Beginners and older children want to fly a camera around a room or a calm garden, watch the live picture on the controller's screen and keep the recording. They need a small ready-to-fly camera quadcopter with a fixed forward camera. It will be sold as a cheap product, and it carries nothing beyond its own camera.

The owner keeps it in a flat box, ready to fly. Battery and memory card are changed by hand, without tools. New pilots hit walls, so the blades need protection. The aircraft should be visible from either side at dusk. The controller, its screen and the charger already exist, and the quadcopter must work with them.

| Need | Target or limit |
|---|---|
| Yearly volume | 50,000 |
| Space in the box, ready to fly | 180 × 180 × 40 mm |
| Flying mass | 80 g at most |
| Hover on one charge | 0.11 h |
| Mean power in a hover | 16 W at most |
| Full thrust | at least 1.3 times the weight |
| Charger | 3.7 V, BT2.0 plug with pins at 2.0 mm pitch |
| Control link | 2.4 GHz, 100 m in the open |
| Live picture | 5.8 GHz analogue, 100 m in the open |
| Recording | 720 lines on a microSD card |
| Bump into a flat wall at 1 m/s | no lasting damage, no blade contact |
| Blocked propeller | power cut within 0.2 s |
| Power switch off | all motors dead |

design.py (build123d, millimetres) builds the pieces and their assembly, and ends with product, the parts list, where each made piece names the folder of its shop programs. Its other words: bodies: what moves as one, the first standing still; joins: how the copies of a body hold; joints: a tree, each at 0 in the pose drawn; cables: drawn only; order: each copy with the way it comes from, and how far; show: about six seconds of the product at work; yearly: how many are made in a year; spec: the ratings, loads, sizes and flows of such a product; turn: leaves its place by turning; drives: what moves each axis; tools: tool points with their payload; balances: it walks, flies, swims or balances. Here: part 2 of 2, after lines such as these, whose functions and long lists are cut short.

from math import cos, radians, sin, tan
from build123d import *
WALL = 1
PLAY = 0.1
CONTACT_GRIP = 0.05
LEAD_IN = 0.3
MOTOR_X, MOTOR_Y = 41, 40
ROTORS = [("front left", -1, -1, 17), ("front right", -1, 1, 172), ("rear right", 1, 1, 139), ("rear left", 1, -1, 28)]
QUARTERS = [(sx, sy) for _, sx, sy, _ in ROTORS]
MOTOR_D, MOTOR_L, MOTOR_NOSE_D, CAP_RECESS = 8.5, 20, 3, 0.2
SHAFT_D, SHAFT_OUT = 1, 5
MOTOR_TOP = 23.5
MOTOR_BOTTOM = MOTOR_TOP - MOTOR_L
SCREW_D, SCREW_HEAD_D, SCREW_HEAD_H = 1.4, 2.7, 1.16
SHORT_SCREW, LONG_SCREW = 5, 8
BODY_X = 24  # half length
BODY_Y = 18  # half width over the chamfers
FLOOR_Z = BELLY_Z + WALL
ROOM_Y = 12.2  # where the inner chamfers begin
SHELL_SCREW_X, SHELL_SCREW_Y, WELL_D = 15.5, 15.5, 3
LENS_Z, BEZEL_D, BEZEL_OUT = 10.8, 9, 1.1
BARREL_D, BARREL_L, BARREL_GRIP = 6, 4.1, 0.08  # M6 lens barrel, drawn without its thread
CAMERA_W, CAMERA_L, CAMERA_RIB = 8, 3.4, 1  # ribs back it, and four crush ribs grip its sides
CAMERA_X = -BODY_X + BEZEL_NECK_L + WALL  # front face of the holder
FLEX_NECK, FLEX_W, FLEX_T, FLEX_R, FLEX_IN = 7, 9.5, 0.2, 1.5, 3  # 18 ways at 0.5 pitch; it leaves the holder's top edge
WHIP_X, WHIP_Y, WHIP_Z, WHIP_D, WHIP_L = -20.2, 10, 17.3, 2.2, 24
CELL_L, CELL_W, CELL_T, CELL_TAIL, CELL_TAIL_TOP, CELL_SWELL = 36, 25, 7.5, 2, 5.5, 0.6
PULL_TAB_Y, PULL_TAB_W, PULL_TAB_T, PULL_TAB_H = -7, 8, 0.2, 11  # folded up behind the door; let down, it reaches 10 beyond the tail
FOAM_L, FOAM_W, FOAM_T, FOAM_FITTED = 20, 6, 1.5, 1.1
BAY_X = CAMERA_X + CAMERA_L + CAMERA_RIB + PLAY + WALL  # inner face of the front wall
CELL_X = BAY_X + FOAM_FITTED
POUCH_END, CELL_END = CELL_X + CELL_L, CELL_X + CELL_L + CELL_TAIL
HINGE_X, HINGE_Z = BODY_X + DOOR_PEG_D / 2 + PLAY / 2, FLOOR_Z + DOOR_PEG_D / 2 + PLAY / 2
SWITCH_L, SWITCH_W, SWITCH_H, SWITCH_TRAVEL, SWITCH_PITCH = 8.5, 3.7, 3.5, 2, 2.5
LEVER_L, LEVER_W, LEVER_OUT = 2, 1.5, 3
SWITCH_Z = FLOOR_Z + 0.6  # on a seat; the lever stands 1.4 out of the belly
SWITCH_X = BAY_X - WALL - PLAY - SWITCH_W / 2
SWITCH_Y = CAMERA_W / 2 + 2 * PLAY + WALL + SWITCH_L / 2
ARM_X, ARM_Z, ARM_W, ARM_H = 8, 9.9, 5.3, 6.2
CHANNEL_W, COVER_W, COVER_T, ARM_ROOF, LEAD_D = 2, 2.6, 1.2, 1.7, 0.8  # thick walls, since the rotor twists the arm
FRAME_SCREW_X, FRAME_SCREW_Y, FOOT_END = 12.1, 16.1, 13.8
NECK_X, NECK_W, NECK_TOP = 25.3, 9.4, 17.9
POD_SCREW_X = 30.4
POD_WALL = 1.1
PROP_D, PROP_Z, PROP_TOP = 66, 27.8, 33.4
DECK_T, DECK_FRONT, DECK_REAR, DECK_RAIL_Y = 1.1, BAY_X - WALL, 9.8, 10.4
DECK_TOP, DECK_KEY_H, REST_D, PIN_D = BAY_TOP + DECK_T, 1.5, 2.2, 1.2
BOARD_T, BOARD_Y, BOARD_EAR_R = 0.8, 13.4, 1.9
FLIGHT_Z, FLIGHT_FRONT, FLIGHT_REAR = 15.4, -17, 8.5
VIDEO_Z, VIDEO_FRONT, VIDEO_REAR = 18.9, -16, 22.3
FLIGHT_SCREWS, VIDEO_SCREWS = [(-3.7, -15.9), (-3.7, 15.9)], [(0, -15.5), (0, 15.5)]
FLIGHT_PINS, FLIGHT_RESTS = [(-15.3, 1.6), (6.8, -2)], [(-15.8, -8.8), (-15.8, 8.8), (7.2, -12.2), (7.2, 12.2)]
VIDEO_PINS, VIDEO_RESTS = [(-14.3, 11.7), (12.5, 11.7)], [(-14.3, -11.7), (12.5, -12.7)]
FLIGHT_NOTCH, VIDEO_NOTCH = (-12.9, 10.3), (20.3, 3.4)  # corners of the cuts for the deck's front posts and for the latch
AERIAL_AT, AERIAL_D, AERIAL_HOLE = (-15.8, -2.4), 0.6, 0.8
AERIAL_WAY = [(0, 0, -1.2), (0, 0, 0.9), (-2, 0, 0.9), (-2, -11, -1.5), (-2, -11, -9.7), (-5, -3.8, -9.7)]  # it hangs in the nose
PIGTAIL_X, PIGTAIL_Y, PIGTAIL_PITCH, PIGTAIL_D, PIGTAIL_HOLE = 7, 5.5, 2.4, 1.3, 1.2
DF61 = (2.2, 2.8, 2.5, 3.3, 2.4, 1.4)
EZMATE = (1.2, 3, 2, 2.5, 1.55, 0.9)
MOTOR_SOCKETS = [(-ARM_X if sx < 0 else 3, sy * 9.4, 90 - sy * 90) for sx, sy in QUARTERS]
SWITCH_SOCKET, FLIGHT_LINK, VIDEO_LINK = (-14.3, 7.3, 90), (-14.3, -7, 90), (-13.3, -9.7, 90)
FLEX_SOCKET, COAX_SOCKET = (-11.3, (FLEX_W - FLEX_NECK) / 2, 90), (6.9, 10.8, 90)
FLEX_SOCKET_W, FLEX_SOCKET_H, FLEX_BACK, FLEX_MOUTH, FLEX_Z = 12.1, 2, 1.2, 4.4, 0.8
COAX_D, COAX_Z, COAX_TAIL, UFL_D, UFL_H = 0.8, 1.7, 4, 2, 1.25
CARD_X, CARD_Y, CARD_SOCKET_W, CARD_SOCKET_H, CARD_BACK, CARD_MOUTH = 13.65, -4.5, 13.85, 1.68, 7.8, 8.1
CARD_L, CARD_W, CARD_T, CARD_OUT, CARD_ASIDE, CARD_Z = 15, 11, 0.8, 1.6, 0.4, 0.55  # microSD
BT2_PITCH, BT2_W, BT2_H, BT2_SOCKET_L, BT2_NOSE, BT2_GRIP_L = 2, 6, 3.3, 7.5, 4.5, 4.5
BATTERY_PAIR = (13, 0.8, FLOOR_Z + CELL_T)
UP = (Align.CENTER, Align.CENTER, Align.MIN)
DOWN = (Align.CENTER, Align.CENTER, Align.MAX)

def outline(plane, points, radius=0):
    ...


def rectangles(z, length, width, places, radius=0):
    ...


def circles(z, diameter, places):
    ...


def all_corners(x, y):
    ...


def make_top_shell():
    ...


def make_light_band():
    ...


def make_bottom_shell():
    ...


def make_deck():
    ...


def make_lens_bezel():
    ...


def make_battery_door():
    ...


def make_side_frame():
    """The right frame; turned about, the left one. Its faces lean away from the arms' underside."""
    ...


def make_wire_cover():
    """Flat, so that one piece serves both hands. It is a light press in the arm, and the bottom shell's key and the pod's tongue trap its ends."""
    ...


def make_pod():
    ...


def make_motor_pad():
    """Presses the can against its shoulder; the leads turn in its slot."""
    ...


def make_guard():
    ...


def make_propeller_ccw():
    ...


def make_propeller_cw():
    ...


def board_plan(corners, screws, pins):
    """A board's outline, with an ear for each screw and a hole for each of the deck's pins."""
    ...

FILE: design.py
def make_flight_board():
    side = [(FLIGHT_REAR, BOARD_Y), (FLIGHT_NOTCH[0], BOARD_Y), FLIGHT_NOTCH, (FLIGHT_FRONT, FLIGHT_NOTCH[1])]
    with BuildPart() as board:
        extrude(board_plan(side + [(x, -y) for x, y in side[::-1]], FLIGHT_SCREWS, FLIGHT_PINS), BOARD_T)
        extrude(circles(0, PIGTAIL_HOLE, [(PIGTAIL_X, PIGTAIL_Y + lane * PIGTAIL_PITCH / 2) for lane in (-1, 1)]), BOARD_T, mode=Mode.SUBTRACT)
        extrude(circles(0, AERIAL_HOLE, [AERIAL_AT]), BOARD_T, mode=Mode.SUBTRACT)
    return board.part


def make_video_board():
    corners = [(VIDEO_FRONT, -BOARD_Y), (VIDEO_REAR - 1.4, -BOARD_Y), (VIDEO_REAR, -ROOM_Y), (VIDEO_REAR, VIDEO_NOTCH[1]), VIDEO_NOTCH, (VIDEO_NOTCH[0], BOARD_Y), (VIDEO_FRONT, BOARD_Y)]
    with BuildPart() as board:
        extrude(board_plan(corners, VIDEO_SCREWS, VIDEO_PINS), BOARD_T)
    return board.part


def make_foam_pad():
    with BuildPart() as pad:
        extrude(rectangles(0, FOAM_W, FOAM_L, [(0, 0)], 0.5), FOAM_T)
    return pad.part


# Bought pieces


def make_motor_can():
    with BuildPart() as can:
        Cylinder(MOTOR_D / 2, MOTOR_L, align=DOWN)
        fillet(can.edges().group_by(Axis.Z)[-1], 0.4)
        Cylinder(MOTOR_NOSE_D / 2, 0.5, align=UP)  # front bush
        extrude(circles(-MOTOR_L, MOTOR_D - 1, [(0, 0)]), CAP_RECESS, mode=Mode.SUBTRACT)  # the brush cap lies inside the rim
        with Locations((0, 0, 0.5)):
            Hole(SHAFT_D / 2 + 0.03, MOTOR_L - 1.5)
    return can.part


def make_motor_shaft():
    with BuildPart() as shaft:
        extrude(circles(SHAFT_OUT, SHAFT_D, [(0, 0)]), -(SHAFT_OUT + MOTOR_L - 3))
        chamfer(shaft.edges().group_by(Axis.Z)[-1], 0.1)
    return shaft.part


def make_screw(length):
    with BuildPart() as screw:
        revolve(outline(Plane.XZ, [(0, -length), (0.15, -length), (SCREW_D / 2, 1.1 - length), (SCREW_D / 2, 0), (SCREW_HEAD_D / 2, 0), (SCREW_HEAD_D / 2, 0.67), (0.95, SCREW_HEAD_H), (0, SCREW_HEAD_H)]), Axis.Z)
        with Locations((0, 0, SCREW_HEAD_H)), PolarLocations(0, 2, angular_range=180):
            Box(1.5, 0.35, 1.2, mode=Mode.SUBTRACT)  # cross recess
    return screw.part


def make_short_screw():
    return make_screw(SHORT_SCREW)


def make_long_screw():
    return make_screw(LONG_SCREW)


def make_cell():
    end = CELL_L + CELL_TAIL
    with BuildPart() as cell:
        extrude(rectangles(0, CELL_L, CELL_W, [(CELL_L / 2, 0)]), CELL_T)
        fillet(cell.edges().filter_by(Axis.X), 1.8)
        extrude(rectangles(1, CELL_TAIL, CELL_W - 1.5, [(CELL_L + CELL_TAIL / 2, 0)]), CELL_TAIL_TOP - 1)  # protection board under tape
        tab = [(CELL_L, 0), (end, 0), (end, PULL_TAB_H), (end - PULL_TAB_T, PULL_TAB_H), (end - PULL_TAB_T, PULL_TAB_T), (CELL_L, PULL_TAB_T)]
        extrude(outline(Plane.XZ.offset(-PULL_TAB_Y), tab), PULL_TAB_W / 2, both=True)  # the end of a tape that runs under the pouch
    return cell.part


def make_camera():
    rise, root = VIDEO_Z + BOARD_T + FLEX_Z - LENS_Z, FLEX_T / 2 - CAMERA_L
    tail_from, tail_to = root - FLEX_R, CAMERA_X - (FLEX_SOCKET[0] - FLEX_MOUTH + FLEX_IN)
    with BuildPart() as camera:
        Box(CAMERA_W, CAMERA_W, CAMERA_L, align=DOWN)
        fillet(camera.edges().filter_by(Axis.Z), 0.5)
        Cylinder(BARREL_D / 2, BARREL_L, align=UP)
        chamfer(camera.faces().sort_by(Axis.Z)[-1].edges(), LEAD_IN)
        with Locations((0, 0, BARREL_L)):
            Cone(1.2, 2.3, 0.6, align=DOWN, mode=Mode.SUBTRACT)  # lens hood
        with Locations((0, 0, BARREL_L - 2.2)):
            Sphere(1.9)  # front lens
        with BuildLine() as way:  # the flex: its neck, then its tail
            FilletPolyline((CAMERA_W / 2, 0, root), (rise, 0, root), (rise, 0, tail_to), radius=FLEX_R)
        with BuildSketch(Plane.YZ.offset(CAMERA_W / 2)):
            with Locations((0, root)):
                Rectangle(FLEX_NECK, FLEX_T)
        sweep(path=way.line)
        extrude(rectangles(tail_from, FLEX_T, FLEX_W, [(rise, FLEX_SOCKET[1])]), tail_to - tail_from)
    return camera.part


def make_whip_aerial():
    with BuildPart() as whip:
        Cylinder(WHIP_D / 2, WHIP_L * 0.65, align=UP)  # sleeve
        Cylinder(0.5, WHIP_L, align=UP)
    return whip.part


def make_wire_aerial():
    with BuildPart() as wire:
        with BuildLine():
            FilletPolyline(*AERIAL_WAY, radius=0.8)
        with BuildSketch(Plane.XY.offset(AERIAL_WAY[0][2])):
            Circle(AERIAL_D / 2)
        sweep()
    return wire.part


def make_switch_body():
    with BuildPart() as body:
        Box(SWITCH_L - 0.4, SWITCH_W - 0.4, SWITCH_H, align=UP)  # base
        with Locations((0, 0, 0.8)):
            Box(SWITCH_L, SWITCH_W, SWITCH_H - 0.8, align=UP)  # steel frame folded round it
        with Locations((0, 0, SWITCH_H)):
            Box(LEVER_L + SWITCH_TRAVEL + 0.2, LEVER_W + 0.2, 2, mode=Mode.SUBTRACT)
        with Locations((0, 0, -1.2)), GridLocations(SWITCH_PITCH, 0, 3, 1):
            Box(0.6, 0.4, 4)  # pins
    return body.part


def make_switch_lever():
    with BuildPart() as lever:
        with Locations((-SWITCH_TRAVEL / 2, 0, SWITCH_H - 0.95)):
            Box(LEVER_L, LEVER_W, LEVER_OUT + 0.95, align=UP)
    return lever.part


def plug_plan(series, ways, play=0):
    """The plug from above, with the nose that keys it."""
    pitch, extra, behind, before = series[:4]
    with BuildSketch(Plane.XY.offset(0.35)) as plan:
        with Locations((0, before - 0.4 + play / 2)):
            Rectangle((ways - 1) * pitch + extra - 1.2 + play, behind + before - 1.4 + play, align=(Align.CENTER, Align.MAX))
            Rectangle(1 + play, behind + before - 0.8 + play, align=(Align.CENTER, Align.MAX))
    return plan.sketch


def make_socket(series, ways):
    pitch, extra, behind, before, height, leads = series
    with BuildPart() as socket:
        extrude(rectangles(0, (ways - 1) * pitch + extra, behind + before, [(0, (before - behind) / 2)]), height - 0.2)
        extrude(plug_plan(series, ways, -CONTACT_GRIP), height, mode=Mode.SUBTRACT)
        with Locations((0, before, leads - LEAD_D / 2)), GridLocations(pitch, 0, ways, 1):
            Box(LEAD_D + PLAY, 1, height, align=UP, mode=Mode.SUBTRACT)  # notches for the leads
    return socket.part


def make_plug(series, ways):
    with BuildPart() as plug:
        extrude(plug_plan(series, ways), series[4] - 0.35)
        chamfer(plug.edges().group_by(Axis.Z)[0], 0.15)
    return plug.part


def make_motor_socket():
    return make_socket(DF61, 2)


def make_motor_plug():
    return make_plug(DF61, 2)


def make_socket_2_way():
    return make_socket(EZMATE, 2)


def make_plug_2_way():
    return make_plug(EZMATE, 2)


def make_socket_3_way():
    return make_socket(EZMATE, 3)


def make_plug_3_way():
    return make_plug(EZMATE, 3)


def battery_nose(play=0):
    """The plug's nose with its polarising rib."""
    with BuildSketch(Plane.XZ) as nose:
        with Locations((0, BT2_H / 2)):
            Rectangle(BT2_W - 1 + play, BT2_H - 1.2 + play)
        with Locations((0, BT2_H - 0.6)):
            Rectangle(1 + play, 0.6 + play)
    return nose.sketch


def make_battery_socket():
    with BuildPart() as socket:
        extrude(rectangles(0, BT2_W, BT2_SOCKET_L, [(0, -BT2_SOCKET_L / 2)], 0.3), BT2_H)
        extrude(battery_nose(-CONTACT_GRIP), BT2_NOSE, mode=Mode.SUBTRACT)
    return socket.part


def make_battery_plug():
    with BuildPart() as plug:
        extrude(battery_nose(), BT2_NOSE)
        extrude(rectangles(0, BT2_W, BT2_GRIP_L, [(0, BT2_GRIP_L / 2)], 0.3), BT2_H)
    return plug.part


def make_flex_socket():
    with BuildPart() as socket:
        extrude(rectangles(0, FLEX_SOCKET_W, FLEX_BACK + FLEX_MOUTH, [(0, (FLEX_MOUTH - FLEX_BACK) / 2)]), FLEX_SOCKET_H)
        with Locations((0, FLEX_MOUTH, FLEX_Z)):
            Box(FLEX_W + PLAY, 2 * FLEX_IN, FLEX_T - CONTACT_GRIP, mode=Mode.SUBTRACT)
    return socket.part


def make_coax_socket():
    with BuildPart() as socket:
        Box(2.6, 2.6, 0.35, align=UP)
        Cylinder(UFL_D / 2, UFL_H, align=UP)
        chamfer(socket.edges().group_by(Axis.Z)[-1], 0.1)
    return socket.part


def make_coax_plug():
    with BuildPart() as plug:
        extrude(circles(0.4, UFL_D + 0.8, [(0, 0)]), COAX_Z + 0.2)
        with Locations((0, COAX_TAIL / 2, COAX_Z)):
            Box(1.4, COAX_TAIL, 1.2)  # crimp
        extrude(circles(0, UFL_D - CONTACT_GRIP, [(0, 0)]), UFL_H, mode=Mode.SUBTRACT)
    return plug.part


def card_plan(play=0):
    return rectangles(CARD_Z, CARD_L, CARD_W + play, [(CARD_MOUTH + CARD_OUT - CARD_L / 2, -CARD_ASIDE)], 0.8)


def make_card_socket():
    with BuildPart() as socket:
        extrude(rectangles(0, CARD_BACK + CARD_MOUTH, CARD_SOCKET_W, [((CARD_MOUTH - CARD_BACK) / 2, 0)]), CARD_SOCKET_H)
        extrude(card_plan(PLAY), CARD_T - CONTACT_GRIP, mode=Mode.SUBTRACT)
    return socket.part


def make_memory_card():
    with BuildPart() as card:
        extrude(card_plan(), CARD_T)
    return card.part


def at_motor(sx, sy, z=0, turn=0):
    return Location((sx * MOTOR_X, sy * MOTOR_Y, z), turn)


def on_board(z, place):
    x, y, turn = place
    return Location((x, y, z + BOARD_T), turn)


if __name__ == "__main__":
    band, frame, cover, pod, pad = make_light_band(), make_side_frame(), make_wire_cover(), make_pod(), make_motor_pad()
    guard, prop_cw, prop_ccw, can, shaft = make_guard(), make_propeller_cw(), make_propeller_ccw(), make_motor_can(), make_motor_shaft()
    short_screw, long_screw, motor_socket, motor_plug = make_short_screw(), make_long_screw(), make_motor_socket(), make_motor_plug()
    link_socket, link_plug, links = make_socket_3_way(), make_plug_3_way(), [on_board(FLIGHT_Z, FLIGHT_LINK), on_board(VIDEO_Z, VIDEO_LINK)]
    nose, under_nose = Rot(0, -90, 0), Location((SWITCH_X, SWITCH_Y, SWITCH_Z + SWITCH_H), -90) * Rot(180, 0, 0)
    under_video = Location((CARD_X, CARD_Y, VIDEO_Z), (180, 0, 0))
    assembly = Compound(children=[
        Location() * make_bottom_shell(),  # Bottom shell-1
        Location() * make_top_shell(),  # Top shell-1
        *[Rot(0, 0, turn) * band for turn in (180, 0)],  # Light band
        *[Rot(0, 0, turn) * frame for turn in (180, 0)],  # Side frame
        Location() * make_deck(),  # Deck-1
        Location((-BODY_X, 0, LENS_Z)) * nose * make_lens_bezel(),  # Lens bezel-1
        Location() * make_battery_door(),  # Battery door-1
        *[Location((0, 0, ARM_Z + COVER_T / 2), (90 - sy * 90, 90 - sx * 90, 0)) * cover for sx, sy in QUARTERS],  # Wire cover
        *[at_motor(sx, sy, 0, 90 - sx * 90) * pod for sx, sy in QUARTERS],  # Pod
        *[at_motor(sx, sy, 0, 90 - sx * 90) * pad for sx, sy in QUARTERS],  # Motor pad
        *[at_motor(sx, sy, 0, sy * (90 - sx * 45) - 45) * guard for sx, sy in QUARTERS],  # Guard
        *[at_motor(sx, sy, MOTOR_TOP) * can for sx, sy in QUARTERS],  # Motor can
        *[at_motor(sx, sy, MOTOR_TOP) * shaft for sx, sy in QUARTERS],  # Motor shaft
        *[at_motor(sx, sy, 0, turn) * prop_cw for _, sx, sy, turn in ROTORS if sx == sy],  # Propeller CW
        *[at_motor(sx, sy, 0, turn) * prop_ccw for _, sx, sy, turn in ROTORS if sx != sy],  # Propeller CCW
        Location((0, 0, FLIGHT_Z)) * make_flight_board(),  # Flight board-1
        Location((0, 0, VIDEO_Z)) * make_video_board(),  # Video board-1
        *[on_board(FLIGHT_Z, place) * motor_socket for place in MOTOR_SOCKETS],  # Motor socket
        *[on_board(FLIGHT_Z, place) * motor_plug for place in MOTOR_SOCKETS],  # Motor plug
        on_board(FLIGHT_Z, SWITCH_SOCKET) * make_socket_2_way(),  # Socket 2-way-1
        on_board(FLIGHT_Z, SWITCH_SOCKET) * make_plug_2_way(),  # Plug 2-way-1
        *[place * link_socket for place in links],  # Socket 3-way
        *[place * link_plug for place in links],  # Plug 3-way
        Location(BATTERY_PAIR) * make_battery_socket(),  # Battery socket-1
        Location(BATTERY_PAIR) * make_battery_plug(),  # Battery plug-1
        on_board(FLIGHT_Z, (*AERIAL_AT, 0)) * make_wire_aerial(),  # Wire aerial-1
        on_board(VIDEO_Z, FLEX_SOCKET) * make_flex_socket(),  # Flex socket-1
        on_board(VIDEO_Z, COAX_SOCKET) * make_coax_socket(),  # Coax socket-1
        on_board(VIDEO_Z, COAX_SOCKET) * make_coax_plug(),  # Coax plug-1
        under_video * make_card_socket(),  # Card socket-1
        under_video * make_memory_card(),  # Memory card-1
        Location((CAMERA_X, 0, LENS_Z)) * nose * make_camera(),  # Camera-1
        Location((WHIP_X, WHIP_Y, WHIP_Z), (90, 0, 0)) * make_whip_aerial(),  # Whip aerial-1
        under_nose * make_switch_body(),  # Switch body-1
        under_nose * make_switch_lever(),  # Switch lever-1
        Location((CELL_X, 0, FLOOR_Z)) * make_cell(),  # Cell-1
        Location((BAY_X - 0.05, 0, FLOOR_Z + CELL_T / 2), (0, 90, 0)) * make_foam_pad(),  # Foam pad-1
        *[Location((x, y, DECK_TOP)) * long_screw for x, y in all_corners(FRAME_SCREW_X, FRAME_SCREW_Y)],  # Frame screw
        *[Location((x, y, ARM_Z - POD_WALL), (180, 0, 0)) * short_screw for x, y in all_corners(POD_SCREW_X, MOTOR_Y)],  # Screw
        *[Location((x, y, FLIGHT_Z + BOARD_T)) * short_screw for x, y in FLIGHT_SCREWS],  # Screw
        *[Location((x, y, VIDEO_Z + BOARD_T)) * short_screw for x, y in VIDEO_SCREWS],  # Screw
        *[Location((x, y, ARM_Z - WALL), (180, 0, 0)) * short_screw for x, y in all_corners(SHELL_SCREW_X, SHELL_SCREW_Y)],  # Screw
    ])

BLACK = "#141416 plastic"
MOTOR = "coreless motor 8.5 x 20, shaft 1, 3.7 V, 46000 rpm"
SWITCH = "slide switch SPDT, 8.5 x 3.7, 2 mm travel, lever 3"
FRAMES = ["Side frame-1", "Side frame-2", "Side frame-2", "Side frame-1"]  # in the order of ROTORS
PROPELLERS = ["Propeller CW-1", "Propeller CCW-1", "Propeller CW-2", "Propeller CCW-2"]
NUMBERED = [(n, *rotor[:3]) for n, rotor in enumerate(ROTORS, 1)]
# The motor runs free at 46,000 rpm on 3.7 V, and at 30,500 rpm and 1.6 A under its rated torque on 3.2 V: 0.77 mN m/A and 0.46 ohm.
# With these propellers it hovers at 14,800 rpm, 1.45 A and 1.9 V. Full thrust, 1.55 times the weight, takes 18,500 rpm, 2.2 A and 2.5 V,
# which a cell sunk to 3 V under load still gives through MOSFET, shunt and leads.
ROTOR_SPEED = 30500 * 6  # degrees a second


def copies(name, first, last):
    return [f"{name}-{n}" for n in range(first, last + 1)]


def wire(d, colour, *points):
    return {"d": d, "finish": f"{colour} plastic", "through": [["airframe", list(at), list(way)] for at, way in points]}


def plug_end(z, place, series, lane):
    """Where a lead leaves its plug; lanes count from the plug's middle."""
    return (on_board(z, place) * Pos(lane * series[0], series[3] - 0.4, series[5])).position


def motor_lead(sx, sy, place, lane, colour):
    """From the brush cap up through the pod, round the neck's boss, along the channel and through the panel to the plug."""
    run_z, plug = ARM_Z + 3.7, plug_end(FLIGHT_Z, place, DF61, -sx * sy * lane / 2)
    y, x, plug_x = MOTOR_Y + lane * (LEAD_D + PLAY) / 2, ARM_X - lane * (LEAD_D + PLAY) / 2, abs(plug.X)
    way = [((MOTOR_X, y, MOTOR_BOTTOM + CAP_RECESS), (0, 0, -1)), ((MOTOR_X - 2.45, y, POD_WALL + 0.45), (-1, 0, 0)), ((MOTOR_X - 4.95, y, MOTOR_BOTTOM + 0.4), (0, 0, 1)),
           ((MOTOR_X - 6, MOTOR_Y + lane * 1.3, ARM_Z), (-0.25, lane * 0.25, 1)), ((POD_SCREW_X, MOTOR_Y + lane * 2.3, run_z), (-1, 0, 0)),
           ((NECK_X + 0.2, y, run_z), (-1, 0, 0)), ((ARM_X + 3, y, run_z), (-1, 0, 0)), ((x, MOTOR_Y - 3, run_z), (0, -1, 0)), ((x, BODY_Y + 0.3, run_z), (0, -1, 0)),
           (((x + plug_x) / 2, (BODY_Y + 0.3 + abs(plug.Y)) / 2, (run_z + plug.Z) / 2), (plug_x - x, -1.2, plug.Z - run_z)), ((plug_x, abs(plug.Y), plug.Z), (0, -1, 0))]
    return wire(LEAD_D, colour, *[((sx * at[0], sy * at[1], at[2]), (sx * to[0], sy * to[1], to[2])) for at, to in way])


def switch_lead(colour, lane):
    pin, plug = SWITCH_Y + (lane - 0.5) * SWITCH_PITCH, plug_end(FLIGHT_Z, SWITCH_SOCKET, EZMATE, lane)
    return wire(0.7, colour, ((SWITCH_X, pin, SWITCH_Z + SWITCH_H + 3), (0, 0, 1)), ((SWITCH_X, (pin + plug.Y) / 2, plug.Z - 2.4), (0, (plug.Y - pin) / 3, 1)), (plug, (1, 0, 0)))


def link_lead(colour, lane):
    """Round the video board's front edge."""
    low, high = plug_end(FLIGHT_Z, FLIGHT_LINK, EZMATE, lane), plug_end(VIDEO_Z, VIDEO_LINK, EZMATE, lane)
    rise = Vector(0, high.Y - low.Y, high.Z - low.Z)
    return wire(0.7, colour, (low, (-1, 0, 0)), (low + rise / 2 - (rise.length / 2, 0, 0), rise), (low + rise, (1, 0, 0)), (high, (1, 0, 0)))


def pigtail(colour, lane):
    """38 long: from the flight board over the plug, across behind the door and back into the socket, whose mouth so reaches 25 out of the tail."""
    x, y, z = BATTERY_PAIR
    start, back, pole, over = PIGTAIL_Y + lane * PIGTAIL_PITCH / 2, y - BT2_SOCKET_L, x + lane * BT2_PITCH / 2, z + BT2_H + PIGTAIL_D / 2 + 0.05
    return wire(PIGTAIL_D, colour, ((PIGTAIL_X, start, FLIGHT_Z + BOARD_T + PIGTAIL_D / 2), (1, 0, 0)), ((DECK_REAR + 0.2, start, over + 0.3), (1, 0, -0.08)),
                ((pole + 4, start - 2, over), (1, -0.25, 0)), ((pole + 8, start - 7, over - 0.2), (0, -1, -0.1)), ((pole + 8, back, over - 1.2 - lane * 0.5), (0, -1, -0.15)),
                ((pole + 4, back - 4, z + 2.2 - lane * 0.7), (-1, 0, -0.1)), ((pole, back, z + BT2_H / 2), (0, 1, 0)))


def cell_lead(colour, lane):
    """From the plug round under the latch and down to the protection board."""
    x, y, z = BATTERY_PAIR
    pole, radius, back, low = x + lane * BT2_PITCH / 2, 4.8 - lane * 0.8, y + BT2_GRIP_L, z + PIGTAIL_D / 2 + PLAY
    return wire(PIGTAIL_D, colour, ((pole, back, z + BT2_H / 2), (0, 1, -0.15)), ((pole + radius, back + radius, low), (1, 0, 0)), ((pole + 2 * radius, back, low), (0, -1, -0.1)),
                ((POUCH_END + CELL_TAIL / 2, lane * 1.3 - 0.5, FLOOR_Z + CELL_TAIL_TOP), (-0.1, -1, -0.8)))


def coax():
    plug = (on_board(VIDEO_Z, COAX_SOCKET) * Pos(0, COAX_TAIL, COAX_Z)).position
    return wire(COAX_D, "grey", (plug, (-1, 0, 0)), ((VIDEO_FRONT + 3.5, plug.Y, plug.Z), (-1, 0.1, 0)), ((VIDEO_FRONT - 1.6, WHIP_Y + 2.8, plug.Z - 1.8), (-1, 0.15, -0.9)),
                ((WHIP_X, WHIP_Y, WHIP_Z), (0, -1, 0)))

def frame_steps(number):
    arms = [n for n, *_ in NUMBERED if FRAMES[n - 1] == f"Side frame-{number}"]
    both = lambda name, travel: {"put": [f"{name}-{n}" for n in arms], "from": [0, 0, -1], "travel": travel}
    return {"group": f"side {number}", "steps": [
        {"put": [f"Side frame-{number}"]},
        *[{"put": [f"Motor can-{n}", f"Motor shaft-{n}"], "from": [0, 0, -1], "travel": 25} for n in arms],
        both("Wire cover", 8), both("Motor pad", 5), both("Pod", 22), both("Screw", 15)]}


def spin(turns):
    return {f"{name} rotor": 360 * turns for _, name, _, _ in NUMBERED}


FLIGHT_PARTS = [*copies("Motor socket", 1, 4), "Socket 2-way-1", "Socket 3-way-1", "Wire aerial-1"]
VIDEO_PARTS = ["Flex socket-1", "Socket 3-way-2", "Coax socket-1"]
product = {
    "name": "Camera quadcopter with 5.8 GHz video link",
    "yearly": 50000,
    "pieces": {
        "Top shell": {"folder": "top_shell", "material": "ABS", "finish": BLACK},
        "Bottom shell": {"folder": "bottom_shell", "material": "ABS", "finish": BLACK},
        "Light band": {"folder": "light_band", "material": "PC", "finish": "#d83a0c plastic"},
        "Side frame": {"folder": "side_frame", "material": "ABS", "finish": BLACK},
        "Deck": {"folder": "deck", "material": "ABS", "finish": BLACK},
        "Lens bezel": {"folder": "lens_bezel", "material": "ABS", "finish": BLACK},
        "Battery door": {"folder": "battery_door", "material": "PP", "finish": BLACK},
        "Wire cover": {"folder": "wire_cover", "material": "ABS", "finish": BLACK},
        "Pod": {"folder": "pod", "material": "ABS", "finish": BLACK},
        "Motor pad": {"folder": "motor_pad", "material": "rubber NR", "finish": "black rubber"},
        "Guard": {"folder": "guard", "material": "PP", "finish": BLACK},
        "Propeller CW": {"folder": "propeller_cw", "material": "PP", "finish": BLACK},
        "Propeller CCW": {"folder": "propeller_ccw", "material": "PP", "finish": BLACK},
        "Foam pad": {"folder": "foam_pad", "material": "foam", "finish": "dark grey foam"},
        "Flight board": {"folder": "flight_board", "material": "FR4", "finish": "green plastic"},
        "Video board": {"folder": "video_board", "material": "FR4", "finish": "blue plastic"},
        "Motor can": {"bought": MOTOR, "material": "steel, nickel plated", "finish": "nickel", "grams": 5.47},
        "Motor shaft": {"bought": MOTOR, "material": "stainless steel", "finish": "steel", "grams": 0.18},
        "Cell": {"bought": "lithium polymer pouch cell 752536, 3.7 V, 500 mAh, 25 C, with protection board and thermistor, 38 long, in a shrink sleeve with pull tab", "material": "cell in aluminium foil", "finish": "aluminium", "grams": 14.5},
        "Camera": {"bought": "camera module 720p, 8 x 8, M6 lens, 18-way flex, 2.8 V 0.2 W", "material": "PC", "finish": "black plastic", "grams": 0.6},
        "Whip aerial": {"bought": "sleeve dipole aerial 5.8 GHz with coaxial tail", "material": "brass", "finish": "black plastic", "grams": 0.3},
        "Wire aerial": {"bought": "wire aerial 2.4 GHz, 31 mm", "material": "copper", "finish": "red plastic", "grams": 0.05},
        "Switch body": {"bought": SWITCH, "material": "zinc steel", "finish": "zinc steel", "grams": 0.24},
        "Switch lever": {"bought": SWITCH, "material": "pom", "finish": "black plastic", "grams": 0.04},
        "Motor socket": {"bought": "board socket Hirose DF61-2P-2.2V, 2.2 pitch, 5 A", "material": "PA6", "finish": "black plastic", "grams": 0.07},
        "Motor plug": {"bought": "crimp plug Hirose DF61-2S-2.2C, 2.2 pitch, 5 A", "material": "PA6", "finish": "white plastic", "grams": 0.05},
        "Socket 2-way": {"bought": "board socket Molex Pico-EZmate 78171-0002, 1.2 pitch", "material": "PA6", "finish": "black plastic", "grams": 0.03},
        "Plug 2-way": {"bought": "crimp plug Molex Pico-EZmate 78172-0002, 1.2 pitch", "material": "PA6", "finish": "white plastic", "grams": 0.02},
        "Socket 3-way": {"bought": "board socket Molex Pico-EZmate 78171-0003, 1.2 pitch, 2 A", "material": "PA6", "finish": "black plastic", "grams": 0.04},
        "Plug 3-way": {"bought": "crimp plug Molex Pico-EZmate 78172-0003, 1.2 pitch, 2 A", "material": "PA6", "finish": "white plastic", "grams": 0.03},
        "Battery socket": {"bought": "cable socket BT2.0, 1 mm pins at 2.0 pitch, 9 A, 15 A in bursts", "material": "PA6", "finish": "white plastic", "grams": 0.17},
        "Battery plug": {"bought": "cable plug BT2.0, 2.0 pitch, 9 A, 15 A in bursts", "material": "PA6", "finish": "white plastic", "grams": 0.17},
        "Flex socket": {"bought": "flex socket Hirose FH12-18S-0.5SH, 18 ways at 0.5 pitch", "material": "PA6", "finish": "white plastic", "grams": 0.2},
        "Coax socket": {"bought": "coaxial board socket Hirose U.FL-R-SMT-1", "material": "brass", "finish": "brass", "grams": 0.016},
        "Coax plug": {"bought": "coaxial plug Hirose U.FL-LP-040", "material": "brass", "finish": "brass", "grams": 0.055},
        "Card socket": {"bought": "microSD socket, push-push, Hirose DM3AT-SF-PEJM5", "material": "stainless steel", "finish": "steel", "grams": 0.5},
        "Memory card": {"bought": "microSD card 4 GB", "material": "PC", "finish": "black plastic", "grams": 0.25},
        "Screw": {"bought": "TAPPING 1.4x5"},
        "Frame screw": {"bought": "TAPPING 1.4x8"},
    },
    "bodies": {
        "airframe": ["Bottom shell-1"],
        **{f"{name} propeller": [f"Motor shaft-{n}", PROPELLERS[n - 1]] for n, name, _, _ in NUMBERED},
        "switch slider": ["Switch lever-1"],
    },
    "joins": [
        *[[f"Motor can-{n}", FRAMES[n - 1], "press"] for n, *_ in NUMBERED],
        *[[f"Wire cover-{n}", FRAMES[n - 1], "press"] for n, *_ in NUMBERED],
        *[[f"Guard-{n}", FRAMES[n - 1], "snap"] for n, *_ in NUMBERED],
        *[[PROPELLERS[n - 1], f"Motor shaft-{n}", "press"] for n, *_ in NUMBERED],
        *[[band, "Top shell-1", "glue"] for band in copies("Light band", 1, 2)],
        ["Battery door-1", "Top shell-1", "snap"],
        ["Switch body-1", "Bottom shell-1", "press"],
        ["Camera-1", "Bottom shell-1", "press"],
        ["Lens bezel-1", "Camera-1", "press"],
        ["Whip aerial-1", "Bottom shell-1", "glue"],
        ["Foam pad-1", "Bottom shell-1", "glue"],  # self-adhesive
        ["Battery socket-1", "Cell-1", "rests"],
        *[[part, "Flight board-1", "solder"] for part in FLIGHT_PARTS],
        *[[part, "Video board-1", "solder"] for part in (*VIDEO_PARTS, "Card socket-1")],
        *[[f"Motor plug-{n}", f"Motor socket-{n}", "press"] for n, *_ in NUMBERED],
        *[[f"Plug {kind}", f"Socket {kind}", "press"] for kind in ("2-way-1", "3-way-1", "3-way-2")],
        ["Battery plug-1", "Battery socket-1", "press"],
        ["Coax plug-1", "Coax socket-1", "press"],
        ["Camera-1", "Flex socket-1", "press"],
        ["Memory card-1", "Card socket-1", "press"],
    ],
    "joints": [
        # each axis points the way that makes its working sense positive
        *[{"name": f"{name} rotor", "type": "hinge", "on": "airframe", "moves": f"{name} propeller", "at": [sx * MOTOR_X, sy * MOTOR_Y, MOTOR_TOP], "axis": [0, 0, -sx * sy]} for _, name, sx, sy in NUMBERED],
        {"name": "power switch", "type": "slide", "on": "airframe", "moves": "switch slider", "at": [SWITCH_X, SWITCH_Y, SWITCH_Z], "axis": [0, -1, 0], "range": [0, SWITCH_TRAVEL]},  # off as drawn
    ],
    "drives": [{"joint": f"{name} rotor", "by": [f"Motor can-{n}", f"Motor shaft-{n}"], "rated": 0.0011, "peak": 0.003, "speed": ROTOR_SPEED, "brake": False} for n, name, _, _ in NUMBERED],
    "balances": True,
    "tools": [{"on": "Camera-1", "at": [CAMERA_X - BARREL_L, 0, LENS_Z], "payload_kg": 0}],
    # Rails: VBAT, 3.7 V from the cell (12.5 A), through the BT2.0 pair and the pigtail on J1: 4 A in a hover, up to 9.3 A at full thrust.
    #   The cell's protection board reads its own thermistor, and opens on heat or a short circuit.
    #   VSW, 3.7 V, 0.47 A: VBAT behind the flight board's MOSFET Q5, which the slide switch works through J6.
    #   3 V, 0.04 A, from VSW by U4: controller, gyro and 2.4 GHz receiver.
    #   On the video board, from VSW down to 2.5 V: 3.9 V by a boost converter, and from it 3.3 V, 0.3 A by a 0.6 A regulator; 1.1 V, 0.15 A by a buck converter.
    #   The 0.3 A include 2.5 V for the recorder's memory and 2.8 and 1.5 V for the camera, 0.03 A each.
    # Motors: front left Q1 and J2, front right Q2 and J3, rear right Q3 and J4, rear left Q4 and J5; two AWG 26 PTFE leads each.
    #   The duty is free up to 100 %. The controller reads each motor's current at a shunt: it holds the mean to 2.2 A, the peak to 3.9 A (3 mN m)
    #   and the sum to 12 A, and cuts a blocked rotor after 0.1 s. MOSFET and plug bear 5 A; the 3 A freewheel diode loses 0.23 W in a hover.
    # Video board: supply, ground and a serial line for shutter and lights from J7; the camera through its flex; the whip through a U.FL plug.
    # There are no brakes, encoders or fans. With the switch off, pull-down resistors keep all four motors dead.
    "cables": [
        *[motor_lead(sx, sy, place, lane, colour) for (sx, sy), place in zip(QUARTERS, MOTOR_SOCKETS)
          for lane, colour in zip((-1, 1), ("red", "blue") if sx == sy else ("black", "white"))],
        pigtail("black", -1), pigtail("red", 1), cell_lead("black", -1), cell_lead("red", 1),
        switch_lead("yellow", -0.5), switch_lead("black", 0.5),
        link_lead("red", -1), link_lead("yellow", 0), link_lead("black", 1),
        coax(),
    ],
    "order": [
        frame_steps(1), frame_steps(2),
        {"group": "flight board", "steps": [{"put": ["Flight board-1"]}, {"put": FLIGHT_PARTS, "from": [0, 0, 1], "travel": 14}]},
        {"group": "video unit", "steps": [
            {"put": ["Video board-1"]},
            {"put": VIDEO_PARTS, "from": [0, 0, 1], "travel": 5},
            {"put": ["Card socket-1"], "from": [0, 0, -1], "travel": 5},
            {"put": ["Camera-1"], "from": [-1, 0, 0], "travel": 8},
            {"put": ["Lens bezel-1"], "from": [-1, 0, 0], "travel": 6}]},
        {"group": "top", "steps": [{"put": ["Top shell-1"]}, {"put": copies("Light band", 1, 2), "from": [0, 0, 1], "travel": 16}]},
        {"group": "battery", "steps": [
            {"put": ["Cell-1"]},
            {"put": ["Battery plug-1"], "from": [0, 0, 1], "travel": 8},
            {"put": ["Battery socket-1"], "from": [0, -1, 0], "travel": 16}]},
        {"put": ["Bottom shell-1"]},
        {"put": ["Switch body-1", "Switch lever-1"], "from": [0, 0, 1], "travel": 18},
        {"put": ["Foam pad-1"], "from": [1, 0, 0], "travel": 45},
        *[{"put": [f"@side {number}"], "from": [0, 0, 1], "travel": 18} for number in (1, 2)],
        {"put": ["Deck-1"], "from": [0, 0, 1], "travel": 18},
        {"put": copies("Frame screw", 1, 4), "from": [0, 0, 1], "travel": 20},
        {"put": ["@flight board"], "from": [0, 0, 1], "travel": 20},
        {"put": copies("Screw", 5, 6), "from": [0, 0, 1], "travel": 15},
        {"put": [*copies("Motor plug", 1, 4), "Plug 2-way-1", "Plug 3-way-1"], "from": [0, 0, 1], "travel": 10},
        {"put": ["@video unit"], "from": [0, 0, 1], "travel": 20},
        {"put": copies("Screw", 7, 8), "from": [0, 0, 1], "travel": 12},
        {"put": ["Whip aerial-1", "Coax plug-1", "Plug 3-way-2"], "from": [0, 0, 1], "travel": 10},
        {"put": ["@top"], "from": [0, 0, 1], "travel": 20},
        {"put": copies("Screw", 9, 12), "from": [0, 0, -1], "travel": 20},
        {"put": ["Memory card-1"], "from": [1, 0, 0], "travel": 20},
        {"put": ["@battery"], "from": [1, 0, 0], "travel": 44},
        {"put": ["Battery door-1"], "turn": {"at": [HINGE_X, 0, HINGE_Z], "axis": [0, 1, 0], "angle": 50}, "path": [[0, 0, 3], [8, 0, 0]]},
        {"put": copies("Guard", 1, 4), "from": [0, 0, 1], "travel": 14},
        {"put": PROPELLERS, "from": [0, 0, 1], "travel": 8},
    ],
    "show": [
        {"move": {"power switch": SWITCH_TRAVEL}, "seconds": 0.5},
        {"light": True, "seconds": 0.5},
        {"move": spin(2), "seconds": 1.5},
        {"move": spin(12), "seconds": 3.5, "steady": True},
    ],
    "spec": {
        "grams": 70,
        "size": [160, 158, PROP_TOP],
        "volts": 3.7, "watts": 16, "run_hours": 0.11,
        "loads": [{"on": propeller, "newtons": 0.37, "way": [0, 0, 1], "at": [sx * MOTOR_X, sy * MOTOR_Y, PROP_Z]} for propeller, (sx, sy) in zip(PROPELLERS, QUARTERS)],  # the most thrust that a full cell could give
    },
}
